**Hand-over note: hand-guided air balancer on a pillar jib**

The customer fills 18-litre tins and moves them by hand from floor to bench. Backs are suffering. They want an air balancer on a free-standing pillar jib: the air carries the weight and one person steers the load.

**Lifting**
- 100 kg on the hook, over 1,200 mm of height, at up to 0.3 m/s.
- Four full tins at once, in a row, from the floor to a 900 mm bench. A tin is 238 mm square, 360 mm high and 18 kg, with a ring handle on top (54 mm outside, 5 mm wire).
- At most 60 N by hand to move a balanced load up or down.
- Working radius from 0.5 to 2.3 m. Boom and load must both turn without end.

**Site**
- Indoors, ceiling at 3.8 m. A pipe rack stands 3.1 m from the pillar's centre at boom height.
- Free floor for the foot: 650 mm across. Concrete, may be drilled, level to 1 mm in 1 m. The boom must stay where it is left.
- Whole unit under 250 kg, for the goods lift.
- Air at 6 kgf/cm² through G3/8, neither filtered nor oiled. No electricity may be run to the station.

**Safety**
- If the air fails, the load stays up. The operator must then be able to lower it without air.

**Making**
- 60 a year, by a small steel fabricator with its own machine shop. No moulds or dies at that number. Its lathe can't thread the ends of thick tube longer than about 1 m.

The designer's answer:

**What the load asks of the frame**

Besides the 100 kg, the trolley with its cylinder (about 13 kg), the rod and the tin spreader (6.3 kg) hang on the boom: about 1,170 N. I give the cylinder 2,595 mm of reach, so the load makes 1,170 × 2.595 = 3.04 kN·m. The boom's own weight brings this to about 3.5 kN·m, which every joint down to the floor must carry.

**Main choices**

| Question | Taken | Rejected |
|---|---|---|
| Lift | Upright cylinder, load on its rod | Lying cylinder with a 2:1 rope: half the stroke but twice the force, plus rope drag and wear. It would win under a lower ceiling |
| Bore | 55 mm | 50 mm: 1,850 mm² × 0.539 MPa = 997 N, less than the 1,043 N that hang on the rod |
| Boom | Two folded channels with stays | The same channels unstayed: 1,170 × 2,560³ / (3EI) = 32 mm of sag, against about 2 mm from stay stretch |
| Pillar | Ø140 × 8 pipe | Ø114 × 8: its lean alone drops the tip 28 mm, against 14 mm |
| Slewing | Two taper bearings in a neck under the head | A hub inside the head: the boom's cross bar passes only 32 mm from the axis |

**Force from the air**

Air works under the piston, so the load keeps the rod in tension. The area is π/4 × (55² − 12²) = 2,263 mm². With 0.05 MPa lost in the regulator, it lifts 1,219 N. Load, rod and spreader need 1,043 N, or 4.6 bar, and I allow 30 N for greased seals.

A 16 mm rod would still lift the load and be three times as stiff. I keep 12 mm for its smaller seal for now; its bending stays open. When the trolley hits a buffer at 0.7 m/s, the load swings about 0.2 rad: 0.2 × √(1,043 N × 214 N·m²) = 94 N·m, or about 560 MPa. The rod is therefore quenched and tempered 42CrMo4, 900 MPa at yield. That covers a single hit; fatigue under many, with the chrome on it, must still be worked out.

The barrel is stainless tube, bought honed. The lathe can't thread it, so six radial screws hold each cap. Their holes lie in mouths ground to 56 mm, and the cap's O-ring passes them untouched. The barrel hangs in the trolley on the 0.5 mm shoulder of a ground waist, not on clamp friction.

**Balancing, and what happens when air fails**

- A handwheel regulator sets a pilot pressure. Two diaphragms compare it with the cylinder's and move a valve 1 mm either way to admit or vent air.
- A 1.9 mm jet in the exhaust slows the descent.
- A pilot-operated check valve always lets air in and lets it back only while the supply has 4.8 bar. A one-way throttle delays its reopening, so the balance valve has pressure again first.
- A push button vents the cylinder through 1.5 mm, to lower a load without supply.
- A toggle brings in a second regulator at 0.3 bar, which floats the empty spreader.
- A soft-start valve feeds through a 1.2 mm jet until the cylinder has 1 bar, so an empty hook can't shoot up when air is let in.

**Boom, trolley and head**

The rails are 80 × 40 × 15 × 3 lipped channels, open inward. Each hangs on one bolt at its root and one Ø12 stay at its tip. At full reach a stay pulls about 3.7 kN; I design for 4.5 kN. Four Ø72.5 wheels run inside the channels with 1.5 mm to spare in height, so they can't jump out. Side rollers guide them, 0.5 mm from the webs.

**Turning without end**

The spindle's bearings have their pressure centres about 150 mm apart: 3.5 kN·m / 0.15 m = 23 kN each. Bending at the spindle's undercut is 3.5 kN·m / 26,400 mm³ = 133 MPa. Eight M12 screws on a 96 mm circle join it to the head; the worst, 44 mm from the tilting axis, sees 3.5 kN·m × 44 mm / 9,216 mm² = 17 kN, under a preload of about 38 kN.

Air comes up the pillar, through a swivel and the hollow spindle. A slit friction band set to 10 N·m holds the boom. A pillar 1 in 1,000 out of plumb turns it with only 3.5 N·m. The hook turns on a small thrust bearing.

**Pieces and how they are made**

| Pieces | Material | Process |
|---|---|---|
| Pillar; base plate, braces, ribs | S355 pipe; S235 | Sawn; laser-cut; welded |
| Flanges; neck | S355 | Laser-cut; turned, bearing seats bored after welding |
| Spindle | 42CrMo4 | Turned, seats ground |
| Head floor; side plates; covers | S355; S235; DC01 | Sawn and bored; laser-cut; bent |
| Rails | S235 | Laser-cut, folded lips first |
| Stays, lugs, lug plates | S355 | Sawn, threaded; laser-cut |
| Boom bar, stay beam | C45 | Sawn, drilled; turned |
| Trolley cheeks; clamp; wheels | S235; aluminium 6061-T6; acetal | Laser-cut; milled; turned |
| Barrel | Stainless 304 | Bought honed, sawn, drilled, ground |
| Piston rod | 42CrMo4 | Cut, threaded, ground, hard-chromed |
| Caps, piston, valve bodies | Aluminium 6061-T6 | Turned |
| Valve block | Aluminium 6061-T6 | Sawn, milled, drilled |
| Poppet | Brass C360 | Turned |
| Coupling, swivel cup; spreader bar | C45 | Turned; faced, drilled, chromed |
| Hanger, collars; tin hooks | Stainless 304; S235 | Turned; laser-cut, bent |

None of this needs a mould. Bearings, seals, regulators, lock valve, buffers, hook and chains are bought.

**Hoses**

Supply passes a venting cock and a filter-regulator on the pillar. Seals are greased for life, since the air isn't oiled. Over the gap between the rails an 8 mm coiled hose hangs on a guide wire. With the trolley fully in, 235 mm is left for a closed coil of 17 × 8 = 136 mm and its ends.

**Assembly and service**

1. Weld, paint and anchor the pillar; mount the air set.
2. Build the neck with spindle, bearings, shims and swivel; bolt it on.
3. Add head, rails and stays; level the boom at the stay nuts.
4. Push the rod plain end first through its sealed cap, so its thread never meets the seal. Fit piston, barrel and valves.
5. Clamp the cylinder in the trolley, roll it in from the tip, close with the tip bar.
6. Fit hoses, hook and spreader; set the valves; test air failure and return under load.

A plugged hand hole in the pillar reaches the swivel's hose. The button empties the cylinder before service.

**Check against the brief**

| Target | Verdict |
|---|---|
| 100 kg at 6 kgf/cm² | Met by calculation: 1,219 N against 1,073 N with drag |
| 1,200 mm travel | Met: 1,200 mm |
| 0.3 m/s | Lifting: to be tested. Lowering: missed, at some 0.17 m/s, a question for the customer. A 2.5 mm exhaust jet would give 0.3 m/s, but if the toggle is thrown under full load, the first drop could briefly reach an estimated 0.5 m/s; 1.9 mm keeps it to about 0.5 × (1.9 / 2.5)² = 0.29 m/s |
| Four tins, floor to 900 mm | Met: hooks at 240 mm pitch, so the tins hang only 2 mm apart and touch when they swing; tin bottoms rise to 1,087 mm, and the hooks reach 113 mm lower than tins on the floor need |
| 60 N by hand | To be tested; estimate 45 N |
| Radius 0.5 to 2.3 m | Met: 450 to 2,595 mm |
| Endless turning | Boom and bare hook: met. Four tins: missed close in. They sweep 494 mm, so inside 494 + 280 = 774 mm they can hit the foot, and inside 494 + 70 = 564 mm the pillar |
| Ceiling 3.8 m; rack at 3.1 m | Met: 3,428 mm; boom sweeps 2.79 m |
| Foot within 650 mm | Met: Ø560. The worst of its four M16 anchors sees about 3.5 kN·m / 0.47 m = 7.4 kN; whether the floor holds that isn't shown, so its thickness and grade must be asked for |
| Boom stays put | Met by calculation: 10 against 3.5 N·m |
| Under 250 kg | Met by estimate: about 200 kg |
| Air failure, lowering without air | Holding: provided; to be tested. Lowering: missed for anyone who can't reach the button at 2.0 m; for the rest, to be tested |
| Air through G3/8, neither filtered nor oiled | Met: G3/8 cock with a tube elbow in it, 5 micron filter, greased seals |
| No electricity | Met: air and hand work every valve |
| 60 a year, no moulds or dies, no threaded ends on long tube | Met: none of the processes above needs them, and radial screws hold the barrel's caps |

**Weak spots**

- If a load falls off the hook, the air under the piston throws the rod up. No valve here can stop that. Loads must be set down before unhooking, with heads clear of the bar. The rod needs an overspeed catch, as many rope balancers have; its grip, drag and room must be worked out and tested.
- The tin hooks have no latches. They need ones that a hanging tin holds shut; how these swing past the tin's ring, in a mouth only 32 mm wide, must be worked out.
- Fully out and unloaded, the rod bends about 235 mm under 70 N sideways at its end. At about 900 MPa × 170 mm³ / 1.29 m = 119 N it stays bent. A 16 mm rod, good for some 280 N, must be worked through.
- The loaded tip sags an estimated 21 mm, about (height + radius) / 250, with nothing in hand: it must be measured, and the pillar's wall thickened if it is more. The trolley has no brake; if tests show that it rolls outward on that slope, it needs a drag pad.
- The toggle's knob hangs at 1.8 m, the handwheel and the lowering button at 2.0 m: head height for some, a stretch for others. Toggle and handwheel must move to a hand control, and a valve with a pull cord must replace the button; the block needs padding. Control and cord must hang from an arm on the trolley, beyond the √(479² + 119²) = 494 mm that the turning tins sweep, with room for their swing.
- Close to the pillar the spreader must be turned across the boom. The customer must be asked whether full turns of the load may start further out.

**Still open**

The model that follows has none of these yet, and each holds up its release:

- stopping a thrown rod
- a rod proven against side pulls and repeated buffer hits
- keeping tins on their hooks
- controls within reach and clear of the turning load, no bare valve block at head height

design.py (build123d, millimetres) builds the pieces and their assembly, and ends with product, the parts list, where each made piece names the folder of its shop programs. Its other words: bodies: what moves as one, the first standing still; joins: how the copies of a body hold; joints: a tree, each at 0 in the pose drawn; stops: copies that meet at the end of a range; couples: gears, screws, belts and cables; followers: pushed along until they touch; springs: their two ends; cables: drawn only; order: each copy with the way it comes from, and how far; show: about six seconds of the product at work; stands: false if it is held, hung or bolted down; mounted: what a wall, door or bench holds; bends: pressed aside as the other moves; carries: the load of its use; yearly: how many are made in a year; spec: the ratings, loads, sizes and flows of such a product; drives: what moves each axis; tools: tool points with their payload. Part 1 of 4:

FILE: design.py
"""Air balancer for 100 kg on a pillar jib: slew, trolley, lift and load turn. Millimetres and degrees."""

import math
from functools import cache

from build123d import *


# ---- Pose and travel
SLEW = 138  # the boom's bearing
RADIUS, RADIUS_MIN, RADIUS_MAX = 1020, 450, 2595  # of the cylinder
PAYLOAD_KG, BAR, TIN_KG = 100, 6, 18  # BAR: the supply in kgf/cm2
STROKE, HEADROOM = 1200, 330  # HEADROOM: what is left of the stroke upward
LOAD_TURN = 10  # the spreader's bearing

# ---- Pillar
BASE_D, BASE_T, DRAIN_D = 560, 15, 30  # drain
ANCHOR_PCD, ANCHOR_HOLE, ANCHOR_HIGH = 470, 18, 42
PILLAR_D, PILLAR_WALL, PILLAR_TOP = 140, 8, 2400
BRACE_T, BRACE_REACH, BRACE_HIGH, BRACE_SOLE = 10, 185, 370, 55
RIB_WIDE, RIB_HIGH, RIB_NOSE = 38, 80, 3
FLANGE_D, FLANGE_T, FLANGE_BORE, FLANGE_PCD, FLANGE_HOLE = 220, 15, 120.6, 180, 13.5
HAND_HOLE_D, HAND_HOLE_Z, HAND_HOLE_TURN = 50, 2345, 45  # to reach the tube's fitting under the swivel
QUARTERS, DIAGONALS = (0, 90, 180, 270), (45, 135, 225, 315)

# ---- Filter-regulator on the pillar
SET_TURN, SET_RADIUS, SET_Z = -35, 127, 1722
SET_HALF, SET_TOP, SET_NECK = 28, 22, 48  # from its middle to the ports; its shoulder; its panel thread
SET_BRACKET_T, SET_BRACKET_W, SET_BRACKET_RING, SET_BRACKET_DROP, SET_SCREWS = 4, 32, 64, 44, (-8, -34)
HOSE_D, PILOT_D = 10, 4  # polyurethane tube
HOSE_TURN, GROMMET_HOLE = 30, 16  # where the tube enters the pillar

# ---- Slew bearing
NECK_D, NECK_Z, NECK_L = 125, 2408, 193
NECK_SPIGOT, NECK_SPIGOT_L, NECK_WAIST = 120, 22, 91
TAPER_BORE, TAPER_OD, TAPER_T, TAPER_CUP = 65, 100, 23, 17.5  # ISO 355 bearing 32013
LOWER_SEAT, UPPER_SEAT, SEAT_RELIEF = 50, 155, 25  # the cups' shoulders over the neck's foot
SEAL_D, SEAL_W = 80, 10  # DIN 3760 seal
SPINDLE_THREAD, SPINDLE_BORE = 18, 14  # M65x2 for a DIN 981 nut
SPINDLE_FLANGE, SPINDLE_PCD, SPINDLE_BOLTS = 19, 96, 8  # it carries on the neck's outline
SPIGOT_D, SPIGOT_L, SPIGOT_PLAY = 50, 8, 0.04  # centres the spindle in the head
UNDERCUT_R, UNDERCUT_DEEP, UNDERCUT_W, UNDERCUT_RAMP = 1.2, 0.2, 2.5, 0.75  # DIN 509 form E at the spindle's shoulders
KEYWAY_W, KEYWAY_FLOOR, KEYWAY_L = 8, 30, 18  # for the DIN 5406 tab washer
SPACER_OD, SPACER_BORE, SHIM_OD, SHIM_T = 73, 65.4, 73, 0.5  # 73 is the 32013's largest abutment inside its cage; 0.3 to 1.4 of shims, picked for 0 to 0.05 of preload
CAP_D, CAP_T, CAP_REGISTER, CAP_PCD = 118, 8, 4, 110
STEM_AF, STEM_HEAD, STEM_THREAD, STEM_D, STEM_L, STEM_BORE = 28, 14, 24, 16, 40, 8  # air swivel
STEM_RINGS, STEM_GROOVE_D, STEM_GROOVE_W, STEM_PLAY, SWIVEL_DEEP = (24, 32), 12.8, 2.65, 0.25, 28  # for O-rings 12.5 x 2
BAND_OD, BAND_ID, BAND_H, BAND_Z = 150, 130, 20, 2580
BAND_SLIT, BAND_EAR, BAND_EAR_END, BAND_SCREW_X = 16, 11, 100, 88
BAND_PAD_X, BAND_BRACKET_T, BAND_BRACKET_W, BAND_BOLT_X, BAND_BOLT_Y = -79, 4, 50, -112, 15

# ---- Head; x runs along the boom from the slew axis, heights count from the head's underside
HEAD_Z, HEAD_HALF, HEAD_INSIDE, PLATE_T = 2622, 148, 110, 6
HEAD_KINK, HEAD_HIGH, HEAD_TOP_X = 282, 600, 47
FLOOR_T, FLOOR_BOLTS, FLOOR_BOLT_Z = 30, (-127, 0, 127), 14
TIE_D, TIE_X, TIE_Z = 20, 125, 166
TOP_TIE_X, TOP_TIE_W, TOP_TIE_T, TOP_SCREW_X, TOP_SCREW_Y = -6, 40, 20, 12, 35
COVER_T, COVER_W, COVER_GAP, COVER_SCREW_Y = 2, 108, 1, 22
LOGO_PLATE, RATING_PLATE, LABEL_T = (-13, 383, 134, 126), (-13, 283, 166, 46), 0.5  # middle x and z, width, height

# ---- Boom
RAIL_H, RAIL_W, RAIL_LIP, RAIL_T = 80, 40, 15, 3  # lipped channel
RAIL_Z, RAIL_ROOT, RAIL_L = 2690, 10, 2780
BAR_SIDE, BOOM_BAR_X = 25, 32  # the square bars that join the rails at root and tip
STAY_D, STAY_ANGLE, STAY_L, STAY_TAIL, STAY_THREADS = 12, 8, 2868, 53, (70, 35)
BEAM_Z, BEAM_D, BEAM_END_D, BEAM_END_L, BEAM_FLAT = 544, 40, 32, 45, 11
LUG_X, LUG_LEG, LUG_T, LUG_H, LAP_W, LAP_DOWN = 2758, 25, 4, 64, 38, 74
BUFFER_D, BUFFER_H = 30, 20
STOP_POST_AF, STOP_POST_STUD = 18, 18
WIRE_Y, WIRE_Z, WIRE_D, WIRE_POST_AF, WIRE_POST_STUD = -36, 2772, 3, 14, 14  # guide wire of the coiled hose
COIL_Y, COIL_Z, COIL_R, COIL_TURNS, COIL_D, COIL_BORE, UNION_HOLE = -30, 2748, 31, 17, 8, 5.7, 20.5

# ---- Trolley; x counts from the cylinder
WHEEL_D, WHEEL_W, WHEEL_X, WHEEL_SHOULDER, WHEEL_EYE, WHEEL_PRESS = 72.5, 20, 85, 5, 27, 0.08  # free of the upper flange when the loaded rail twists
WHEEL_BEARING, ROLLER_BEARING = (12, 32, 10), (8, 22, 7)  # 6201 and 608
AXLE_AF, AXLE_HEX, AXLE_SHOULDER, AXLE_END = 18, 12, 21, 3  # journal h8
CHEEK_HALF, CHEEK_H, CHEEK_T, CHEEK_Y = 125, 46, 12, 46
CROSS_SIDE, CROSS_HALF, ROLLER_Y = 20, 95, 86.5
CLAMP_Z, CLAMP_H, CLAMP_GAP, SADDLE_L, CLAMP_CAP_L = RAIL_Z, 40, 0.5, 65, 42
CLAMP_SCREW_Y, CLAMP_SCREW_Z, SADDLE_BOLTS, SADDLE_BOLT_Z = 38, 11, (-26, -56), 11
HOSE_BRACKET_T, HOSE_BRACKET_W, HOSE_BRACKET_FOOT, HOSE_SCREW_X, HOSE_SCREW_Y = 3, 30, -33, -42, 8

# ---- Cylinder
BARREL_D, BARREL_Z, BARREL_L = 60, 2015, 1380
BORE, WAIST_D, WAIST_PLAY = 55, 59, 0.2  # the barrel hangs in the trolley by its waist's upper shoulder
MOUTH_D, MOUTH_L, MOUTH_LEAD = 56, 15, 2  # wider than the seals until past the screw holes, then a 14 degree lead-in
CAP_HEAD, PLUG_L, PLUG_LAND, PLUG_PLAY = 30, 28, 14, 0.2
PLUG_SCREW, PLUG_SCREWS = 9, 6  # radial screws hold the caps, since the lathe can't thread a barrel this long
PLUG_GROOVE, PLUG_GROOVE_D, PLUG_GROOVE_W = 22.5, 50.8, 3.15  # for O-rings 50 x 2.5
ROD_D, ROD_L, ROD_THREAD, ROD_IN_COUPLING, ROD_UNDER = 12, 1410, 25, 15, 0.06  # ROD_UNDER: ground off, so that the chrome brings it to f7
ROD_AF, ROD_FLAT_Z, ROD_FLAT_L = 11, 28, 12  # spanner flats, which never reach the wiper
PISTON_D, PISTON_BODY, SLEEVE_D, SLEEVE_L, ROD_SOCKET, SLEEVE_FLOOR = 54.4, 52, 24, 60, 80, 8  # the sleeve keeps piston and bush apart
PISTON_POCKET_D, PISTON_POCKET, PISTON_HOLE, SCREW_SEAL_D, SCREW_SEAL_DEEP = 18, 12, 8.2, 10.4, 2  # for an O-ring 8 x 1.5 round the screw's shank
PISTON_SCREW_L = 40  # the shortest ISO 4762 M8 with a plain shank for that O-ring to seal on
PISTON_SEAL, PISTON_SEAL_Z, WEAR_RING, WEAR_RING_Z, WEAR_RING_PLAY = (45, 55, 7), 68, (52, 55, 9.7), 94, 0.15
ROD_SEAL, BUSH, WIPER, LIP_SQUEEZE = (12, 20, 5), (12, 16, 20), (12, 18, 4), 0.3
GLAND_AF, GLAND_HEAD, GLAND_THREAD, GLAND_NOSE = 25, 15, 12, 17
BUMPER_D, BUMPER_BORE, BUMPER_T, BUMPER_SUNK = 24, 14, 8, 2
GALLERY_D, GALLERY_R, TOP_PORT_Z = 8, 18, 45  # air ways in the caps
THROTTLE_SEAT, THROTTLE_L, THROTTLE_IN = 4, 36, 20
CAP_FLAT, CAP_FLAT_L, CAP_PORT_Z, BLOCK_SCREW_Z, BLOCK_SCREW_X = 26, 31, 18, 7, 9  # the valve block's seat

# ---- Valves at the cylinder's foot
VALVE_TURN, VALVE_Z = -135, 1943
BLOCK_LEFT, BLOCK_SIDE, BLOCK_TOP = -16, 50, 71
SUPPLY_Y, OUTPUT_Y, LOCK_Y, CROSS_X, FEED_Z, EMPTY_Z, BRANCH_D = 5, 16, -14, 20, 38, 26, 4  # air ways in the block
CHAMBER_D, CHAMBER_L, GUIDE_D, GUIDE_L, RING_SEAT = 14, 21, 7, 9, 1.15  # the guide is as wide as the inlet seat, so the supply doesn't load the poppet
LOCK_DEEP, LOCK_NOSE, LOCK_SEAT, LOCK_RING_Z = 19, 12, 8.5, -23.5  # the lock valve's cavity
START_AF, START_L, START_PORTS, START_JET = 27, 44, (11, 27), 1.2  # soft-start valve behind the barrel
DELAY_TURN, DELAY_L = 40, 26  # one-way throttle on its inlet tap, for the lock valve's pilot
EMPTY_D, EMPTY_L, EMPTY_PORT = 25, 42, 14  # the empty hook's regulator behind the block
BUTTON_D, BUTTON_TRAVEL, BLEED_JET = 26, 2.5, 1.5
VALVE_D, VALVE_BODY_L, VENT_RING_L, VALVE_COVER_L = 60, 20, 14, 22
VALVE_ROOM, OUTPUT_ROOM, PILOT_ROOM, PILOT_PORT_Z, VALVE_PCD = 42, 10, 15, 9, 51
DIAPHRAGM_T, DIAPHRAGM_GAP, SPOOL_D, SPOOL_STUD, VALVE_LIFT = 0.6, 0.5, 30, 7, 1  # free and clamped
SPOOL_WASHER, LEDGE_BORE, POPPET_LIFT = 2, 26, 1.5  # the washer lands on a ledge while the poppet can still give, which spares its rubber seat
SEAT_BORE, SEAT_TIP, SEAT_HIGH, RELIEF_D, RELIEF_BORE = 7, 7.5, 1, 4.5, 3  # inlet lip and vent tube
VENT_JET, VENT_JET_Z = 1.9, 4.5  # in the exhaust alone: a full load comes down at about 0.17 m/s, and its first drop stays under 0.3
PILOT_JET = 0.5  # after the load's regulator, so that the empty hook's can override it
POPPET_D, POPPET_BACK, POPPET_PLAY, POPPET_NIB, POPPET_RING_Z, DISC_D, DISC_T = 11.5, -4.5, 0.1, 5, -25, 10, 1.2
SPRING_OD, SPRING_WIRE, SPRING_FREE, SPRING_COILS = 9.5, 0.8, 22.5, 6
PIPE_D, PIPE_BORE, PIPE_L, PIPE_THREAD, ELBOW_STEM, ELBOW_ARM = 16, 6, 50, 8, 13, 16
PILOT_TURN, PILOT_BODY_D, PILOT_BODY_H, HANDWHEEL_D, HANDWHEEL_RIM = 56, 36, 87, 96, 20
LEVER_LEAN, LEVER_L, KNOB_D = 10, 83, 29

# ---- Swivel, hook and spreader
COUPLING_D, COUPLING_BODY, COUPLING_NECK_D, COUPLING_NECK, COUPLING_COLLAR = 20, 22, 14, 12, 3
COUPLING_AF, COUPLING_FLAT_L, COUPLING_SPIGOT, COUPLING_PLAY = 17, 10, 13, 0.05
CUP_D, CUP_L, CUP_FLOOR, CUP_BORE = 24, 36, 5, 18.5
CUP_PIN_D, CUP_PIN_DOWN, CUP_GAP = 5, 7, 0.3  # the cup turns and slides on its plain spigot until the pin's holes meet
THRUST, HOOK_NUT_D, HOOK_NUT_H, HOOK_PIN_D = (8, 16, 5), 15, 10, 2  # thrust bearing F8-16M
CASTLE_SLOTS, CASTLE_W, CASTLE_DEEP = (30, 90, 150), 2.5, 4  # the pin finds a slot every sixth of a turn
HOOK_BOWL, HOOK_BOWL_R = -55, 15  # the bowl's middle under the cup
EYE_OUTER, EYE_INNER, EYE_COLLAR, EYE_SHANK = 45, 25, 25, 17  # DIN 580 M10
SPREADER_D, SPREADER_L, HOOK_PITCH = 20, 930, 240
COLLAR_D, COLLAR_HOLE, HANGER_UP, HANGER_DOWN, COLLAR_UP, COLLAR_DOWN = 28, 20.25, 65, 30, 25, 35
DIMPLE_D, DIMPLE_DEEP, DOG_D, DOG_L = 6, 2, 5.5, 4  # for the collars' ISO 4028 screws
SLOT_W, SLOT_DEEP, CHAIN_PIN_D, CHAIN_PIN_Z = 6, 21, 6, -26
LINK_WIRE, LINK_PITCH, LINK_W, SHACKLE_L, SHACKLE_GAP, CHAIN_TWIST = 5, 32, 20, 23, 8, 15
TIN_HOOK_T, TIN_HOOK_W, TIN_HOOK_CRANK, TIN_HOOK_DROP, TIN_HOOK_TIP, TIN_HOOK_HOLE = 4, 25, 18, 92, 23, 6.6
TIN_SIDE, TIN_H, HANDLE_D, HANDLE_WIRE, HANDLE_SAG = 238, 360, 54, 5, 16.4

# ---- Worked out
HEAD_Y = HEAD_INSIDE / 2 + PLATE_T
RAIL_Y, STAY_Y, WEB_Y = HEAD_Y + RAIL_W, HEAD_Y + RAIL_W / 2, HEAD_Y + RAIL_W - RAIL_T
FLOOR_HALF = HEAD_HALF - COVER_T
SPINDLE_Z = NECK_Z + LOWER_SEAT - TAPER_T - SPINDLE_THREAD
SPINDLE_L, SPACER_L = HEAD_Z + SPIGOT_L - SPINDLE_Z, UPPER_SEAT - LOWER_SEAT - SHIM_T
TROLLEY_HALF = CHEEK_HALF + CROSS_SIDE
TIP_BAR_X = RADIUS_MAX + TROLLEY_HALF + BUFFER_H + BAR_SIDE / 2
STOP_POST_L = RADIUS_MIN - TROLLEY_HALF - BUFFER_H - BOOM_BAR_X - BAR_SIDE / 2
WIRE_GROOVE_Z = WIRE_Z - RAIL_Z - BAR_SIDE / 2
STAY_RISE, STAY_SIN, STAY_COS = HEAD_Z + BEAM_Z - RAIL_Z - RAIL_H / 2, math.sin(math.radians(STAY_ANGLE)), math.cos(math.radians(STAY_ANGLE))
STAY_SPAN, LUG_HOLE_Z = LUG_X * STAY_COS + STAY_RISE * STAY_SIN, STAY_RISE * STAY_COS - LUG_X * STAY_SIN
AXLE_Z = RAIL_Z - RAIL_H / 2 + RAIL_T + WHEEL_D / 2
ROD_CAP_Z, TOP_CAP_Z = BARREL_Z - CAP_HEAD, BARREL_Z + BARREL_L - PLUG_L
PISTON_Z = BARREL_Z + PLUG_L + BUMPER_T - BUMPER_SUNK + STROKE - HEADROOM
PISTON_L = SLEEVE_L + PISTON_BODY
ROD_Z = PISTON_Z + ROD_SOCKET - ROD_L
COUPLING_L = COUPLING_COLLAR + COUPLING_NECK + COUPLING_BODY
CUP_Z = ROD_Z + ROD_IN_COUPLING - COUPLING_L - CUP_GAP - CUP_L
HOOK_PIN_Z = CUP_FLOOR + THRUST[2] + HOOK_NUT_H - CASTLE_DEEP / 2
EYE_Z = CUP_Z + HOOK_BOWL - HOOK_BOWL_R - (EYE_OUTER + EYE_INNER) / 2
SPREADER_Z = EYE_Z - HANGER_UP
SHACKLE_DROP = 2 * LINK_PITCH + SHACKLE_L - CHAIN_PIN_D / 2
HANDLE_Z = SPREADER_Z + CHAIN_PIN_Z - SHACKLE_DROP - 0.3 - TIN_HOOK_DROP + TIN_HOOK_T / 2 - HANDLE_SAG
BLOCK_RIGHT, BLOCK_PORT_Z, BLOCK_BOLT_Z = BLOCK_LEFT + BLOCK_SIDE, ROD_CAP_Z + CAP_PORT_Z - VALVE_Z, ROD_CAP_Z + BLOCK_SCREW_Z - VALVE_Z
LEDGE_Z, SPOOL_TAIL = VALVE_BODY_L - SPOOL_WASHER - VALVE_LIFT, DIAPHRAGM_GAP + PILOT_ROOM - VALVE_LIFT  # the balance valve's two stops
POPPET_END = POPPET_LIFT - CHAMBER_L - GUIDE_L
VENT_RING_Z = VALVE_BODY_L + DIAPHRAGM_GAP
VALVE_COVER_Z = VENT_RING_Z + VENT_RING_L + DIAPHRAGM_GAP
SPRING_FITTED = CHAMBER_L + POPPET_BACK
PIPE_SPAN = PIPE_L - 2 * PIPE_THREAD

# Threads: major diameter, pitch, tap drill. G threads are ISO 228; fittings on round faces have the R taper of the same size.
THREADS = {"M4": (4, 0.7, 3.3), "M5": (5, 0.8, 4.2), "M6": (6, 1, 5), "M8": (8, 1.25, 6.8), "M10": (10, 1.5, 8.5), "M12": (12, 1.75, 10.2), "M16": (16, 2, 14),
           "M12x1.25": (12, 1.25, 10.8), "M20x1.5": (20, 1.5, 18.5), "M22x1.5": (22, 1.5, 20.5), "M24x1.5": (24, 1.5, 22.5), "M42x1.5": (42, 1.5, 40.5), "M48x1.5": (48, 1.5, 46.5),
           "M65x2": (65, 2, 63), "G1/8": (9.73, 0.907, 8.8), "G1/4": (13.16, 1.337, 11.8), "G3/8": (16.66, 1.337, 15.25)}
UP, DOWN, SIDES = (0, 0, 1), (0, 0, -1), (1, -1)
STANDING, HANGING = (Align.CENTER, Align.CENTER, Align.MIN), (Align.CENTER, Align.CENTER, Align.MAX)


# ---------------------------------------------------------------- Features
def polar(radius, angle, z=0):
    return (radius * math.cos(math.radians(angle)), radius * math.sin(math.radians(angle)), z)


def facing(at, way, x=None):
    """A place whose z points the given way."""
    return Location(Plane(origin=at, z_dir=way, x_dir=x))


def stepped(rows, edge, out):
    """Points (diameter, z) of rows (diameter, from, to[, chamfer below, chamfer above]), with every outer corner chamfered."""
    points = []
    for k, (d, z0, z1, *own) in enumerate(rows):
        low, high = own or (edge, edge)
        low *= k == 0 or out * (d - rows[k - 1][0]) > 0
        high *= k == len(rows) - 1 or out * (d - rows[k + 1][0]) > 0
        points += [(d - 2 * out * low, z0)] * bool(low) + [(d, z0 + low), (d, z1 - high)] + [(d - 2 * out * high, z1)] * bool(high)
    return points


def shaft(*rows, edge=0.5):
    return stepped(rows, edge, 1)


def bore(*rows, edge=0.5):
    return stepped(rows, edge, -1)


def half_section(outside, inside=None):
    """The sketch that is revolved about z."""
    corners = outside + (inside or [(0, outside[0][1]), (0, outside[-1][1])])[::-1]
    return Face(Wire.make_polygon([(d / 2, 0, z) for d, z in corners]))


def ring_section(d0, d1, z0, z1):
    return half_section([(d1, z0), (d1, z1)], [(d0, z0), (d0, z1)])


def strip_section(path, t, r):
    """The section of a strip bent along path (x, z), its middle line, with the inner radius r."""
    ways = [(Vector(b) - Vector(a)).normalized() for a, b in zip(path, path[1:])]
    pairs = list(zip(ways[:1] + ways, ways + ways[-1:]))
    corners = [(Vector(p) + Vector(-(a + b).Y, (a + b).X) * (side * t / 2 / (1 + a.dot(b))), side * a.cross(b).Z)
               for side in SIDES for p, (a, b) in list(zip(path, pairs))[::side]]
    face = Face(Wire.make_polygon([p for p, _ in corners]))
    for p, turn in corners:
        if abs(turn) > 1e-6:
            face = face.fillet_2d(r if turn > 0 else r + t, [face.vertices().sort_by_distance(p)[0]])
    return Plane.XZ * face


def hole(at, along, d, depth, **more):
    """A drilled hole; depth is that of its full diameter."""
    return dict(at=list(at), along=list(along), d=d, depth=depth, **more)


def tapped(at, along, size, reach):
    """A tapped hole for a screw that goes in by reach."""
    major, pitch, core = THREADS[size]
    run_out = math.ceil(16 * pitch) / 10
    return hole(at, along, core, reach + 2 * run_out, tap=major, pitch=pitch, tap_depth=reach + run_out)


def tapped_through(at, along, size, wall):
    return tapped(at, along, size, wall + THREADS[size][1] / 2)


def drilled(holes):
    """The metal that drills, taps, reamers and countersinks take out."""
    cuts = []
    for h in holes:
        wide, deep = h.get("tap", h.get("ream", h["d"])), h.get("tap_depth", h["depth"])
        mouth = [(h["countersink"] + 1, -0.5), (wide, (h["countersink"] - wide) / 2)] if "countersink" in h else [(wide, -0.5)]
        step = [(h["d"], deep), (h["d"], h["depth"])] if "tap" in h else []
        point = [(0, h["depth"] + (0 if h.get("flat") else 0.3 * h["d"]))]
        section = Face(Wire.make_polygon([(d / 2, 0, z) for d, z in [(0, -0.5), *mouth, (wide, deep), *step, *point]]))
        cuts.append(facing(h["at"], h["along"]) * Solid.revolve(section, 360, Axis.Z))
    return cuts


def relief(size, shoulder, toward):
    """The undercut (diameter, from, to) of a male thread that runs from this shoulder."""
    major, pitch, _ = THREADS[size]
    return (round(major - 1.5 * pitch, 1), *sorted((shoulder, shoulder + toward * (2 if pitch < 1.3 else 2.5))))


def grooved(grooves, out_to):
    """The metal that a grooving tool takes out between each groove's diameter and out_to."""
    return [Solid.revolve(ring_section(*sorted((d, out_to)), z0, z1), 360, Axis.Z) for d, z0, z1 in grooves]


def hexagon(af, z0, z1):
    """Hexagon bar across its flats."""
    return Solid.extrude(Face(Wire.make_polygon([polar(af / math.sqrt(3), a, z0) for a in range(0, 360, 60)])), (0, 0, z1 - z0))


def hex_row(af, z0, z1):
    """The row of a turned piece where the hexagon stays, with its corners chamfered."""
    return (1.16 * af, z0, z1, 0.1 * af, 0.1 * af)


# ---------------------------------------------------------------- Pillar
ANCHORS = [polar(ANCHOR_PCD / 2, a) for a in DIAGONALS]


def make_base_plate():
    with BuildPart() as plate:
        with BuildSketch():
            Circle(BASE_D / 2)
            Circle(DRAIN_D / 2, mode=Mode.SUBTRACT)
            with Locations(*ANCHORS):
                Circle(ANCHOR_HOLE / 2, mode=Mode.SUBTRACT)
        extrude(amount=BASE_T)
    return plate.part


PILLAR_HOLES = [*(tapped_through(polar(PILLAR_D / 2, SET_TURN, SET_Z + z - BASE_T), polar(-1, SET_TURN), "M6", PILLAR_WALL + 1) for z in SET_SCREWS),
                hole(polar(PILLAR_D / 2, SET_TURN + HOSE_TURN, SET_Z - BASE_T), polar(-1, SET_TURN + HOSE_TURN), GROMMET_HOLE, PILLAR_WALL + 3),
                hole(polar(PILLAR_D / 2, HAND_HOLE_TURN, HAND_HOLE_Z - BASE_T), polar(-1, HAND_HOLE_TURN), HAND_HOLE_D, 2 * PILLAR_WALL)]


def make_pillar():
    with BuildPart() as pillar:
        with BuildSketch():
            Circle(PILLAR_D / 2)
            Circle(PILLAR_D / 2 - PILLAR_WALL, mode=Mode.SUBTRACT)
        extrude(amount=PILLAR_TOP - BASE_T)
        add(drilled(PILLAR_HOLES), mode=Mode.SUBTRACT)
    return pillar.part


def make_foot_brace():
    heel = BRACE_REACH - BRACE_SOLE
    with BuildPart() as brace:
        with BuildSketch():
            Polygon((heel, 0), (BRACE_REACH, 0), (0, BRACE_HIGH), (0, BRACE_HIGH * heel / BRACE_REACH), align=None)
        extrude(amount=BRACE_T)
    return brace.part


def make_flange_rib():
    with BuildPart() as rib:
        with BuildSketch():
            Polygon((0, 0), (0, -RIB_HIGH), (RIB_NOSE, -RIB_HIGH), (RIB_WIDE, -RIB_NOSE), (RIB_WIDE, 0), align=None)
        extrude(amount=BRACE_T)
    return rib.part


FLANGE_HOLES = [hole(polar(FLANGE_PCD / 2, a, FLANGE_T), DOWN, FLANGE_HOLE, FLANGE_T + 1) for a in DIAGONALS]


def make_flange():
    with BuildPart() as flange:
        with BuildSketch():
            Circle(FLANGE_D / 2)
            Circle(FLANGE_BORE / 2, mode=Mode.SUBTRACT)
        extrude(amount=FLANGE_T)
        add(drilled(FLANGE_HOLES), mode=Mode.SUBTRACT)
    return flange.part


SET_BRACKET_X = PILLAR_D / 2 + SET_BRACKET_T / 2 - SET_RADIUS
SET_BRACKET_PATH = [(SET_BRACKET_X, -SET_BRACKET_DROP), (SET_BRACKET_X, SET_TOP + SET_BRACKET_T / 2), (0, SET_TOP + SET_BRACKET_T / 2)]
SET_BRACKET_HOLES = [*(hole((SET_BRACKET_X - SET_BRACKET_T, 0, z), (1, 0, 0), 6.6, 2 * SET_BRACKET_T) for z in SET_SCREWS),
                     hole((0, 0, SET_TOP - 1), UP, SET_NECK + 0.5, 2 * SET_BRACKET_T)]
BRACKET_CORNER = 4


def make_regulator_bracket():
    with BuildPart() as bracket:
        extrude(strip_section(SET_BRACKET_PATH, SET_BRACKET_T, SET_BRACKET_T), SET_BRACKET_W / 2, both=True)
        fillet(bracket.edges().filter_by(Axis.X).group_by(Axis.Z)[0], BRACKET_CORNER)
        with Locations((0, 0, SET_TOP)):
            Cylinder(SET_BRACKET_RING / 2, SET_BRACKET_T, align=STANDING)
        add(drilled(SET_BRACKET_HOLES), mode=Mode.SUBTRACT)
    return bracket.part


# ---------------------------------------------------------------- Slew bearing
NECK_OUTSIDE = shaft((NECK_SPIGOT, 0, NECK_SPIGOT_L), (NECK_D, NECK_SPIGOT_L, NECK_L, 0, 1), edge=1)
CUP_SEAT = TAPER_OD - 0.04  # P7, bored after the flange is welded on
NECK_INSIDE = bore((TAPER_OD + 1, 0, SEAT_RELIEF), (CUP_SEAT, SEAT_RELIEF + 1, LOWER_SEAT, 0, 0), (NECK_WAIST, LOWER_SEAT, UPPER_SEAT), (CUP_SEAT, UPPER_SEAT, NECK_L), edge=1)
NECK_HOLES = [tapped(polar(CAP_PCD / 2, a), UP, "M4", 8) for a in QUARTERS]


def make_neck():
    with BuildPart() as neck:
        revolve(half_section(NECK_OUTSIDE, NECK_INSIDE), Axis.Z)
        add(drilled(NECK_HOLES), mode=Mode.SUBTRACT)
    return neck.part


SPINDLE_SHOULDER, SPINDLE_FACE = NECK_Z + UPPER_SEAT + TAPER_T - SPINDLE_Z, HEAD_Z - SPINDLE_Z
SPINDLE_UNDER, UPPER_JOURNAL = SPINDLE_FACE - SPINDLE_FLANGE, TAPER_BORE + 0.02  # ground seats, the lower h6 and the upper m5
SPINDLE_UNDERCUTS = [(d - 2 * UNDERCUT_DEEP, z - UNDERCUT_W + UNDERCUT_RAMP, z, 0, 0) for d, z in ((UPPER_JOURNAL, SPINDLE_SHOULDER), (SEAL_D, SPINDLE_UNDER))]
SPINDLE_OUTSIDE = shaft((TAPER_BORE, 0, SPINDLE_SHOULDER - TAPER_T - 2, 1.5, 0), (UPPER_JOURNAL, SPINDLE_SHOULDER - TAPER_T, SPINDLE_SHOULDER - UNDERCUT_W, 0, 0), SPINDLE_UNDERCUTS[0],
                        (SEAL_D, SPINDLE_SHOULDER, SPINDLE_UNDER - UNDERCUT_W, 1.5, 0), SPINDLE_UNDERCUTS[1], (NECK_D, SPINDLE_UNDER, SPINDLE_FACE), (SPIGOT_D - SPIGOT_PLAY, SPINDLE_FACE, SPINDLE_L), edge=1)
SPINDLE_INSIDE = bore((STEM_D, 0, SWIVEL_DEEP, 1.5, 0), (SPINDLE_BORE, SWIVEL_DEEP, SPINDLE_L, 0.5, 0))
SPINDLE_PORT = tapped((0, 0, SPINDLE_L), DOWN, "G3/8", 8)
SPINDLE_CIRCLE = [polar(SPINDLE_PCD / 2, 360 * (k + 0.5) / SPINDLE_BOLTS)[:2] for k in range(SPINDLE_BOLTS)]
SPINDLE_HOLES = [tapped_through((x, y, SPINDLE_FACE), DOWN, "M12", SPINDLE_FLANGE) for x, y in SPINDLE_CIRCLE]


def make_spindle():
    """Quenched and tempered as sold, in one with its flange. The jib's 3.5 kN m give 130 MPa at the upper bearing, and 17 kN on a bolt that 80 N m draw to 38 kN."""
    with BuildPart() as spindle:
        revolve(half_section(SPINDLE_OUTSIDE, SPINDLE_INSIDE), Axis.Z)
        fillet([spindle.edges().sort_by(lambda e: e.distance_to((0, d / 2, z)))[0] for d, _, z, _, _ in SPINDLE_UNDERCUTS], UNDERCUT_R)
        add(drilled([SPINDLE_PORT, *SPINDLE_HOLES]), mode=Mode.SUBTRACT)
        with BuildSketch(Plane.YZ.offset(KEYWAY_FLOOR)):
            SlotCenterToCenter(2 * KEYWAY_L, KEYWAY_W, rotation=90)
        extrude(amount=5, mode=Mode.SUBTRACT)
    return spindle.part


SPACER_OUTSIDE, SPACER_INSIDE = shaft((SPACER_OD, 0, SPACER_L)), bore((SPACER_BORE, 0, SPACER_L))


def make_bearing_spacer():
    with BuildPart() as spacer:
        revolve(half_section(SPACER_OUTSIDE, SPACER_INSIDE), Axis.Z)
    return spacer.part


NECK_CAP_OUTSIDE = shaft((CAP_D, 0, CAP_T), (TAPER_OD + 0.95, CAP_T, CAP_T + CAP_REGISTER))
NECK_CAP_PORT = tapped_through((0, 0, CAP_T + CAP_REGISTER), DOWN, "M24x1.5", CAP_T + CAP_REGISTER)
NECK_CAP_HOLES = [hole(polar(CAP_PCD / 2, a), UP, 4.5, CAP_T + 1) for a in QUARTERS]


def make_neck_cap():
    with BuildPart() as cap:
        revolve(half_section(NECK_CAP_OUTSIDE), Axis.Z)
        add(drilled([NECK_CAP_PORT, *NECK_CAP_HOLES]), mode=Mode.SUBTRACT)
    return cap.part


STEM_OUTSIDE = shaft(hex_row(STEM_AF, -STEM_HEAD, 0), (STEM_THREAD, 0, CAP_T + CAP_REGISTER + 3), (STEM_D - STEM_PLAY, CAP_T + CAP_REGISTER + 3, STEM_L), edge=1)
STEM_GROOVES = [*((STEM_GROOVE_D, z, z + STEM_GROOVE_W) for z in STEM_RINGS), relief("M24x1.5", 0, 1)]
STEM_HOLES = [tapped((0, 0, -STEM_HEAD), UP, "G3/8", 8), hole((0, 0, STEM_L), DOWN, STEM_BORE, STEM_L)]


def make_swivel_stem():
    with BuildPart() as stem:
        revolve(half_section(STEM_OUTSIDE), Axis.Z)
        add(hexagon(STEM_AF, -STEM_HEAD, STEM_L), mode=Mode.INTERSECT)
        add(grooved(STEM_GROOVES, 2 * STEM_AF), mode=Mode.SUBTRACT)
        add(drilled(STEM_HOLES), mode=Mode.SUBTRACT)
    return stem.part


BAND_EAR_Y = BAND_SLIT / 2 + BAND_EAR
BAND_HOLES = [hole((BAND_SCREW_X, BAND_EAR_Y, BAND_H / 2), (0, -1, 0), 9, 2 * BAND_EAR_Y + 1),
              *(tapped((BAND_PAD_X, s * BAND_BOLT_Y, BAND_H / 2), (1, 0, 0), "M6", 8) for s in SIDES)]


def brake_band_outline():
    with BuildSketch() as outline:
        Circle(BAND_OD / 2)
        Rectangle(BAND_EAR_END, 2 * BAND_EAR_Y, align=(Align.MIN, Align.CENTER))
        Rectangle(-BAND_PAD_X, BAND_BRACKET_W, align=(Align.MAX, Align.CENTER))
        fillet(outline.vertices(), 3)
        Circle(BAND_ID / 2, mode=Mode.SUBTRACT)
        Rectangle(BAND_OD, BAND_SLIT, align=(Align.MIN, Align.CENTER), mode=Mode.SUBTRACT)
    return outline.sketch


def make_brake_band():
    """Slit ring that its screw draws onto a bare track on the neck. Set to 10 N m, three times the drift of a pillar 1 in 1000 out of plumb."""
    with BuildPart() as band:
        extrude(brake_band_outline(), BAND_H)
        add(drilled(BAND_HOLES), mode=Mode.SUBTRACT)
    return band.part


BAND_BRACKET_PATH = [(BAND_BOLT_X - 16, -BAND_BRACKET_T / 2), (BAND_PAD_X - BAND_BRACKET_T / 2, -BAND_BRACKET_T / 2), (BAND_PAD_X - BAND_BRACKET_T / 2, BAND_Z - HEAD_Z)]
BAND_BRACKET_HOLES = [*(hole((BAND_BOLT_X, s * BAND_BOLT_Y, 1), DOWN, 9, 2 * BAND_BRACKET_T) for s in SIDES),
                      *(hole((BAND_PAD_X + 1, s * BAND_BOLT_Y, BAND_Z + BAND_H / 2 - HEAD_Z), (-1, 0, 0), 6.6, 2 * BAND_BRACKET_T) for s in SIDES)]


def make_brake_bracket():
    with BuildPart() as bracket:
        extrude(strip_section(BAND_BRACKET_PATH, BAND_BRACKET_T, BAND_BRACKET_T), BAND_BRACKET_W / 2, both=True)
        fillet(bracket.edges().filter_by(Axis.Z).group_by(Axis.X)[0] + bracket.edges().filter_by(Axis.X).group_by(Axis.Z)[0], BRACKET_CORNER)
        add(drilled(BAND_BRACKET_HOLES), mode=Mode.SUBTRACT)
    return bracket.part


# ---------------------------------------------------------------- Head
FLOOR_HOLES = [*(tapped((x, s * HEAD_INSIDE / 2, FLOOR_BOLT_Z), (0, -s, 0), "M12", 14) for x in FLOOR_BOLTS for s in SIDES),
               *(tapped((e * FLOOR_HALF, s * COVER_SCREW_Y, FLOOR_BOLT_Z), (-e, 0, 0), "M5", 8) for e in SIDES for s in SIDES),
               *(tapped((BAND_BOLT_X, s * BAND_BOLT_Y, 0), UP, "M8", 12) for s in SIDES)]
FLOOR_SPINDLE_HOLES = [hole((x, y, 0), UP, 13, FLOOR_T + 1) for x, y in SPINDLE_CIRCLE]


def make_head_floor():
    with BuildPart() as floor:
        Box(2 * FLOOR_HALF, HEAD_INSIDE, FLOOR_T, align=STANDING)
        Cylinder(SPIGOT_D / 2, FLOOR_T, align=STANDING, mode=Mode.SUBTRACT)  # H7 for the spindle
        chamfer(floor.edges().filter_by(GeomType.CIRCLE).sort_by(Axis.Z)[0], 1)
        add(drilled(FLOOR_HOLES + FLOOR_SPINDLE_HOLES), mode=Mode.SUBTRACT)
    return floor.part


TOP_TIE_Z = HEAD_HIGH - COVER_T - TOP_TIE_T / 2
TIES = [(TIE_X, TIE_Z), (-TIE_X, TIE_Z), (TOP_TIE_X, TOP_TIE_Z)]


def make_side_plate():
    with BuildSketch() as keyed:  # for the stay beam
        Circle(BEAM_END_D / 2 + 0.15)
        split(bisect_by=Plane.YZ.offset(-BEAM_FLAT - 0.15))
    with BuildPart() as plate:
        with BuildSketch() as outline:
            Polygon((-HEAD_HALF, 0), (HEAD_HALF, 0), (HEAD_HALF, HEAD_KINK), (HEAD_TOP_X, HEAD_HIGH), (-HEAD_HALF, HEAD_HIGH), align=None)
            fillet(outline.vertices(), 2 * COVER_T)
            with Locations(*[(x, FLOOR_BOLT_Z) for x in FLOOR_BOLTS]):
                Circle(13 / 2, mode=Mode.SUBTRACT)
            with Locations(*TIES):
                Circle(10.5 / 2, mode=Mode.SUBTRACT)
            with Locations((BOOM_BAR_X, RAIL_Z - HEAD_Z)):
                RectangleRounded(BAR_SIDE + 0.4, BAR_SIDE + 0.4, 0.5, mode=Mode.SUBTRACT)
            with Locations((0, BEAM_Z)):
                add(keyed.sketch, rotation=-STAY_ANGLE, mode=Mode.SUBTRACT)
        extrude(amount=PLATE_T)
    return plate.part


TIE_OUTSIDE = shaft((TIE_D, 0, HEAD_INSIDE))
TIE_HOLES = [tapped((0, 0, HEAD_INSIDE), DOWN, "M10", 17), tapped((0, 0, 0), UP, "M10", 17)]


def make_tie_bar():
    with BuildPart() as bar:
        revolve(half_section(TIE_OUTSIDE), Axis.Z)
        add(drilled(TIE_HOLES), mode=Mode.SUBTRACT)
    return bar.part


TOP_TIE_HOLES = [*(tapped((0, s * HEAD_INSIDE / 2, 0), (0, -s, 0), "M10", 17) for s in SIDES),
                 *(tapped((e * TOP_SCREW_X, s * TOP_SCREW_Y, TOP_TIE_T / 2), DOWN, "M5", 8) for e in SIDES for s in SIDES)]


def make_top_tie():
    with BuildPart() as bar:
        Box(TOP_TIE_W, HEAD_INSIDE, TOP_TIE_T)
        add(drilled(TOP_TIE_HOLES), mode=Mode.SUBTRACT)
    return bar.part


def cover_screw_holes(end):
    return [*(hole((end * (HEAD_HALF + 1), s * COVER_SCREW_Y, FLOOR_BOLT_Z), (-end, 0, 0), 6, 2 * COVER_T) for s in SIDES),
            *(hole((TOP_TIE_X + end * TOP_SCREW_X, s * TOP_SCREW_Y, HEAD_HIGH + 1), DOWN, 6, 2 * COVER_T) for s in SIDES)]


COVER_X, COVER_TOP = HEAD_HALF - COVER_T / 2, HEAD_HIGH - COVER_T / 2
BACK_COVER_PATH, BACK_COVER_HOLES = [(-COVER_X, 0), (-COVER_X, COVER_TOP), (TOP_TIE_X - COVER_GAP, COVER_TOP)], cover_screw_holes(-1)
FRONT_COVER_PATH = [(COVER_X, 0), (COVER_X, HEAD_KINK), (HEAD_TOP_X - COVER_T / 2, COVER_TOP), (TOP_TIE_X + COVER_GAP, COVER_TOP)]
FRONT_COVER_HOLES = cover_screw_holes(1) + [hole((HEAD_HALF + 1, y, z - HEAD_Z), (-1, 0, 0), d, 2 * COVER_T)
                                            for y, z, d in ((0, RAIL_Z, STOP_POST_AF + 5), (COIL_Y, COIL_Z, UNION_HOLE), (WIRE_Y, WIRE_Z, 2 * WIRE_D))]


def make_back_cover():
    with BuildPart() as cover:
        extrude(strip_section(BACK_COVER_PATH, COVER_T, COVER_T), COVER_W / 2, both=True)
        add(drilled(BACK_COVER_HOLES), mode=Mode.SUBTRACT)
    return cover.part


def make_front_cover():
    with BuildPart() as cover:
        extrude(strip_section(FRONT_COVER_PATH, COVER_T, COVER_T), COVER_W / 2, both=True)
        add(drilled(FRONT_COVER_HOLES), mode=Mode.SUBTRACT)
    return cover.part


def make_logo_plate():
    with BuildPart() as plate:
        with BuildSketch():
            RectangleRounded(*LOGO_PLATE[2:], 2)
        extrude(amount=LABEL_T)
    return plate.part


def make_rating_plate():
    with BuildPart() as plate:
        with BuildSketch():
            RectangleRounded(*RATING_PLATE[2:], 2)
        extrude(amount=LABEL_T)
    return plate.part


# ---------------------------------------------------------------- Boom
RAIL_PATH = [(RAIL_W - RAIL_T / 2, RAIL_H / 2 - RAIL_LIP), (RAIL_W - RAIL_T / 2, (RAIL_H - RAIL_T) / 2), (RAIL_T / 2, (RAIL_H - RAIL_T) / 2)]
RAIL_PATH += [(x, -z) for x, z in RAIL_PATH[::-1]]
RAIL_MIDDLE = RAIL_ROOT + RAIL_L / 2
RAIL_HOLES = [hole((-1, x - RAIL_MIDDLE, 0), (1, 0, 0), d, 2 * RAIL_T) for x, d in ((BOOM_BAR_X, 12.5), (TIP_BAR_X, 10.5))]


def make_rail():
    with BuildPart() as rail:
        extrude(strip_section(RAIL_PATH, RAIL_T, RAIL_T), RAIL_L / 2, both=True)
        add(drilled(RAIL_HOLES), mode=Mode.SUBTRACT)
    return rail.part


def square_bar_holes(end, middle):
    return [*(tapped((0, s * WEB_Y, 0), (0, -s, 0), end, 20) for s in SIDES), tapped_through((BAR_SIDE / 2, 0, 0), (-1, 0, 0), middle, BAR_SIDE),
            tapped_through((0, WIRE_Y, BAR_SIDE / 2), DOWN, "M8", BAR_SIDE)]


BOOM_BAR_HOLES, TIP_BAR_HOLES = square_bar_holes("M12", "M10"), square_bar_holes("M10", "M8")


def make_boom_bar():
    with BuildPart() as bar:
        Box(BAR_SIDE, 2 * WEB_Y, BAR_SIDE)
        add(drilled(BOOM_BAR_HOLES), mode=Mode.SUBTRACT)
    return bar.part


def make_tip_bar():
    with BuildPart() as bar:
        Box(BAR_SIDE, 2 * WEB_Y, BAR_SIDE)
        add(drilled(TIP_BAR_HOLES), mode=Mode.SUBTRACT)
    return bar.part


BEAM_HALF = HEAD_INSIDE / 2 + BEAM_END_L
BEAM_OUTSIDE = shaft((BEAM_END_D, -BEAM_HALF, -HEAD_INSIDE / 2), (BEAM_D, -HEAD_INSIDE / 2, HEAD_INSIDE / 2), (BEAM_END_D, HEAD_INSIDE / 2, BEAM_HALF), edge=1)
BEAM_HOLES = [hole((BEAM_FLAT, 0, s * STAY_Y), (-1, 0, 0), STAY_D + 1, BEAM_END_D) for s in SIDES]


def make_stay_beam():
    with BuildPart() as beam:
        revolve(half_section(BEAM_OUTSIDE), Axis.Z)
        with Locations(*[(BEAM_FLAT, 0, s * (BEAM_HALF - BEAM_END_L / 2)) for s in SIDES]):  # flats that key it and seat the stay nuts
            Box(BEAM_D, BEAM_D, BEAM_END_L, align=(Align.MIN, Align.CENTER, Align.CENTER), mode=Mode.SUBTRACT)
        add(drilled(BEAM_HOLES), mode=Mode.SUBTRACT)
    return beam.part


def make_stay():
    with BuildPart() as stay:
        revolve(half_section(shaft((STAY_D, 0, STAY_L), edge=1)), Axis.Z)
    return stay.part


LUG_HOLES = [hole((0, 0, LUG_HOLE_Z), (0, 1, 0), STAY_D + 1, LUG_T + 1)]


def make_stay_lug():
    """Channel that leans with its web square to the stay."""
    with BuildPart() as lug:
        with BuildSketch():
            Rectangle(RAIL_W, LUG_LEG, align=(Align.CENTER, Align.MIN))
            with Locations((0, LUG_T)):
                Rectangle(RAIL_W - 2 * LUG_T, LUG_LEG, align=(Align.CENTER, Align.MIN), mode=Mode.SUBTRACT)
        extrude(amount=LUG_H)
        split(bisect_by=Plane.XY.rotated((STAY_ANGLE, 0, 0)))
        add(drilled(LUG_HOLES), mode=Mode.SUBTRACT)
    return lug.part


def make_lug_plate():
    """Laps the rail's web and the lug's outer leg; x and y count from the lug's foot."""
    end, top = RAIL_ROOT + RAIL_L - LUG_X, LUG_H * STAY_COS
    with BuildPart() as plate:
        with BuildSketch() as outline:
            Polygon((end - LAP_W, -LAP_DOWN), (end, -LAP_DOWN), (end, top - LUG_LEG * STAY_SIN), (LUG_H * STAY_SIN, top), (end - LAP_W, 0), align=None)
            fillet(outline.vertices(), 2)
            with Locations((TIP_BAR_X - LUG_X, -RAIL_H / 2)):
                Circle(11 / 2, mode=Mode.SUBTRACT)
        extrude(amount=PLATE_T)
    return plate.part


STOP_POST_OUTSIDE = shaft((10, -STOP_POST_STUD, 0), hex_row(STOP_POST_AF, 0, STOP_POST_L), edge=1)
STOP_POST_GROOVES, STOP_POST_HOLE = [relief("M10", 0, -1)], tapped((0, 0, STOP_POST_L), DOWN, "M8", 20)


def make_stop_post():
    with BuildPart() as post:
        revolve(half_section(STOP_POST_OUTSIDE), Axis.Z)
        add(hexagon(STOP_POST_AF, -STOP_POST_STUD, STOP_POST_L), mode=Mode.INTERSECT)
        add(grooved(STOP_POST_GROOVES, STOP_POST_AF) + drilled([STOP_POST_HOLE]), mode=Mode.SUBTRACT)
    return post.part


WIRE_POST_L, WIRE_GROOVE_D, WIRE_GROOVE_W = WIRE_GROOVE_Z + 6, 10, 4
WIRE_POST_OUTSIDE = shaft((8, -WIRE_POST_STUD, 0), hex_row(WIRE_POST_AF, 0, WIRE_POST_L), edge=1)
WIRE_POST_GROOVES = [(WIRE_GROOVE_D, WIRE_GROOVE_Z - WIRE_GROOVE_W / 2, WIRE_GROOVE_Z + WIRE_GROOVE_W / 2), relief("M8", 0, -1)]


def make_wire_post():
    with BuildPart() as post:
        revolve(half_section(WIRE_POST_OUTSIDE), Axis.Z)
        add(hexagon(WIRE_POST_AF, -WIRE_POST_STUD, WIRE_POST_L), mode=Mode.INTERSECT)
        add(grooved(WIRE_POST_GROOVES, 2 * WIRE_POST_AF), mode=Mode.SUBTRACT)
    return post.part


# ---------------------------------------------------------------- Trolley
CHEEK_HOLES = [*(tapped_through((s * WHEEL_X, AXLE_Z - RAIL_Z, CHEEK_T), DOWN, "M10", CHEEK_T) for s in SIDES),
               *(hole((x, e * SADDLE_BOLT_Z, CHEEK_T), DOWN, 8.5, CHEEK_T + 1) for x in SADDLE_BOLTS for e in SIDES),
               *(tapped((s * CHEEK_HALF, 0, CHEEK_T / 2), (-s, 0, 0), "M6", 10) for s in SIDES)]


def cheek_outline():
    with BuildSketch() as outline:
        RectangleRounded(2 * CHEEK_HALF, CHEEK_H, 10)
    return outline.sketch


def make_trolley_cheek():
    with BuildPart() as cheek:
        extrude(cheek_outline(), CHEEK_T)
        add(drilled(CHEEK_HOLES), mode=Mode.SUBTRACT)
    return cheek.part

CROSS_HOLES = [*(hole((CROSS_SIDE / 2, s * (CHEEK_Y + CHEEK_T / 2), 0), (-1, 0, 0), 6.6, CROSS_SIDE + 1) for s in SIDES),
               *(tapped_through((0, s * ROLLER_Y, CROSS_SIDE / 2), DOWN, "M8", CROSS_SIDE) for s in SIDES)]


def make_cross_bar():
    with BuildPart() as bar:
        Box(CROSS_SIDE, 2 * CROSS_HALF, CROSS_SIDE)
        add(drilled(CROSS_HOLES), mode=Mode.SUBTRACT)
    return bar.part


CLAMP_SCREWS = [(s * CLAMP_SCREW_Y, e * CLAMP_SCREW_Z) for s in SIDES for e in SIDES]
SADDLE_HOLES = [*(tapped((-CLAMP_GAP, y, z), (-1, 0, 0), "M6", 13) for y, z in CLAMP_SCREWS),
                *(tapped((x, s * CHEEK_Y, e * SADDLE_BOLT_Z), (0, -s, 0), "M8", 13) for s in SIDES for x in SADDLE_BOLTS for e in SIDES),
                *(tapped((HOSE_SCREW_X, COIL_Y + s * HOSE_SCREW_Y, CLAMP_H / 2), DOWN, "M5", 9) for s in SIDES)]
CLAMP_CAP_Y = CHEEK_Y - 1
CLAMP_CAP_HOLES = [hole((CLAMP_CAP_L, y, z), (-1, 0, 0), 6.6, CLAMP_CAP_L + 1) for y, z in CLAMP_SCREWS]


def make_saddle():
    """The half of the barrel's clamp that joins the cheeks. The barrel's shoulder lies on its top and carries the load; the screws, at 6 N m, hold the barrel upright and close its bore by 0.04."""
    with BuildPart() as saddle:
        with Locations((-CLAMP_GAP, 0, 0)):
            Box(SADDLE_L - CLAMP_GAP, 2 * CHEEK_Y, CLAMP_H, align=(Align.MAX, Align.CENTER, Align.CENTER))
        Cylinder(WAIST_D / 2, CLAMP_H, mode=Mode.SUBTRACT)
        add(drilled(SADDLE_HOLES), mode=Mode.SUBTRACT)
    return saddle.part


def make_clamp_cap():
    with BuildPart() as cap:
        with Locations((CLAMP_GAP, 0, 0)):
            Box(CLAMP_CAP_L - CLAMP_GAP, 2 * CLAMP_CAP_Y, CLAMP_H, align=(Align.MIN, Align.CENTER, Align.CENTER))
        Cylinder(WAIST_D / 2, CLAMP_H, mode=Mode.SUBTRACT)
        add(drilled(CLAMP_CAP_HOLES), mode=Mode.SUBTRACT)
    return cap.part


AXLE_CLIP_Z, AXLE_GROOVE = AXLE_SHOULDER + WHEEL_BEARING[2], (11.5, 1.1)  # DIN 471 groove
AXLE_OUTSIDE = shaft((10, -CHEEK_T, 0, 1, 0), hex_row(AXLE_AF, 0, AXLE_HEX), (AXLE_AF - 2, AXLE_HEX, AXLE_SHOULDER), (WHEEL_BEARING[0], AXLE_SHOULDER, AXLE_CLIP_Z + AXLE_END))
AXLE_GROOVES = [(AXLE_GROOVE[0], AXLE_CLIP_Z, AXLE_CLIP_Z + AXLE_GROOVE[1]), relief("M10", 0, -1)]


def make_axle():
    with BuildPart() as axle:
        revolve(half_section(AXLE_OUTSIDE), Axis.Z)
        add(hexagon(AXLE_AF, -CHEEK_T, AXLE_CLIP_Z + AXLE_END), mode=Mode.INTERSECT)
        add(grooved(AXLE_GROOVES, AXLE_AF), mode=Mode.SUBTRACT)
    return axle.part


WHEEL_CLIP_Z, WHEEL_GROOVE = WHEEL_SHOULDER + WHEEL_BEARING[2], (33.7, 1.3)  # DIN 472 groove
WHEEL_OUTSIDE, WHEEL_INSIDE = shaft((WHEEL_D, 0, WHEEL_W), edge=1.5), bore((WHEEL_EYE, 0, WHEEL_SHOULDER), (WHEEL_BEARING[1] - WHEEL_PRESS, WHEEL_SHOULDER, WHEEL_W))
WHEEL_GROOVES = [(WHEEL_GROOVE[0], WHEEL_CLIP_Z, WHEEL_CLIP_Z + WHEEL_GROOVE[1])]


def make_wheel():
    with BuildPart() as wheel:
        revolve(half_section(WHEEL_OUTSIDE, WHEEL_INSIDE), Axis.Z)
        add(grooved(WHEEL_GROOVES, WHEEL_EYE), mode=Mode.SUBTRACT)
    return wheel.part


UNION_Z = COIL_Z - CLAMP_Z - CLAMP_H / 2
HOSE_BRACKET_PATH = [(HOSE_BRACKET_FOOT, HOSE_BRACKET_T / 2), (HOSE_BRACKET_T / 2 - SADDLE_L, HOSE_BRACKET_T / 2), (HOSE_BRACKET_T / 2 - SADDLE_L, UNION_Z + 15)]
HOSE_BRACKET_HOLES = [*(hole((HOSE_SCREW_X, s * HOSE_SCREW_Y, -1), UP, 5.5, 2 * HOSE_BRACKET_T) for s in SIDES), hole((-SADDLE_L - 1, 0, UNION_Z), (1, 0, 0), UNION_HOLE, 2 * HOSE_BRACKET_T)]


def make_hose_bracket():
    with BuildPart() as bracket:
        extrude(strip_section(HOSE_BRACKET_PATH, HOSE_BRACKET_T, HOSE_BRACKET_T), HOSE_BRACKET_W / 2, both=True)
        fillet(bracket.edges().filter_by(Axis.Z).group_by(Axis.X)[-1] + bracket.edges().filter_by(Axis.X).group_by(Axis.Z)[-1], BRACKET_CORNER)
        add(drilled(HOSE_BRACKET_HOLES), mode=Mode.SUBTRACT)
    return bracket.part


# ---------------------------------------------------------------- Cylinder
WAIST_TOP = CLAMP_Z + CLAMP_H / 2 - BARREL_Z
BARREL_WAIST = (WAIST_D, WAIST_TOP - CLAMP_H - WAIST_PLAY, WAIST_TOP)
BARREL_INSIDE = bore((MOUTH_D, 0, MOUTH_L), (BORE, MOUTH_L + MOUTH_LEAD, BARREL_L - MOUTH_L - MOUTH_LEAD), (MOUTH_D, BARREL_L - MOUTH_L, BARREL_L), edge=0)
ROD_CAP_SCREWS, TOP_CAP_SCREWS = ([360 * (k + first) / PLUG_SCREWS for k in range(PLUG_SCREWS)] for first in (0, 0.5))
BARREL_HOLES = [hole(polar(BARREL_D / 2, a + turn, z), polar(-1, a + turn), 4.3, 4, countersink=9)
                for z, turn, angles in ((PLUG_SCREW, VALVE_TURN, ROD_CAP_SCREWS), (BARREL_L - PLUG_SCREW, 0, TOP_CAP_SCREWS)) for a in angles]


def make_barrel():
    """Stainless cylinder tube, sold honed to H9 and Ra 0.3. The bore stays as bought: no hole breaks into it and no coat goes on it."""
    with BuildPart() as barrel:
        revolve(half_section(shaft((BARREL_D, 0, BARREL_L), edge=0), BARREL_INSIDE), Axis.Z)
        add(grooved([BARREL_WAIST], BARREL_D + 1) + drilled(BARREL_HOLES), mode=Mode.SUBTRACT)
    return barrel.part


def plug_screw_holes(z, angles):
    return [{**tapped(polar((MOUTH_D - PLUG_PLAY) / 2, a, z), polar(-1, a), "M4", 8), "countersink": 5.5} for a in angles]


CAP_L, BUSH_Z = CAP_HEAD + PLUG_L, GLAND_NOSE + ROD_SEAL[2] + 1
ROD_CAP_OUTSIDE = shaft((BARREL_D, 0, CAP_HEAD, 2, 0.3), (MOUTH_D - PLUG_PLAY, CAP_HEAD, CAP_HEAD + PLUG_LAND, 0, 0.3), (BORE - PLUG_PLAY, CAP_HEAD + PLUG_LAND, CAP_L), edge=1)
ROD_CAP_INSIDE = bore((22, 0, GLAND_THREAD + 2.5), (THREADS["M22x1.5"][2], GLAND_THREAD + 2.5, GLAND_NOSE, 0, 0), (ROD_SEAL[1], GLAND_NOSE + 1, BUSH_Z, 0, 0), (BUSH[1], BUSH_Z, BUSH_Z + BUSH[2]),
                      (ROD_D + 1, BUSH_Z + BUSH[2], CAP_L - BUMPER_SUNK), (BUMPER_D, CAP_L - BUMPER_SUNK, CAP_L))
ROD_CAP_GROOVES = [(PLUG_GROOVE_D, CAP_HEAD + PLUG_GROOVE - PLUG_GROOVE_W / 2, CAP_HEAD + PLUG_GROOVE + PLUG_GROOVE_W / 2)]
ROD_CAP_HOLES = [*plug_screw_holes(CAP_HEAD + PLUG_SCREW, ROD_CAP_SCREWS), hole((0, GALLERY_R, CAP_L), DOWN, GALLERY_D + 0.5, CAP_L - CAP_PORT_Z + 4),
                 hole((0, CAP_FLAT, CAP_PORT_Z), (0, -1, 0), GALLERY_D, CAP_FLAT - GALLERY_R),
                 *(tapped((s * BLOCK_SCREW_X, CAP_FLAT, BLOCK_SCREW_Z), (0, -1, 0), "M5", 10) for s in SIDES)]
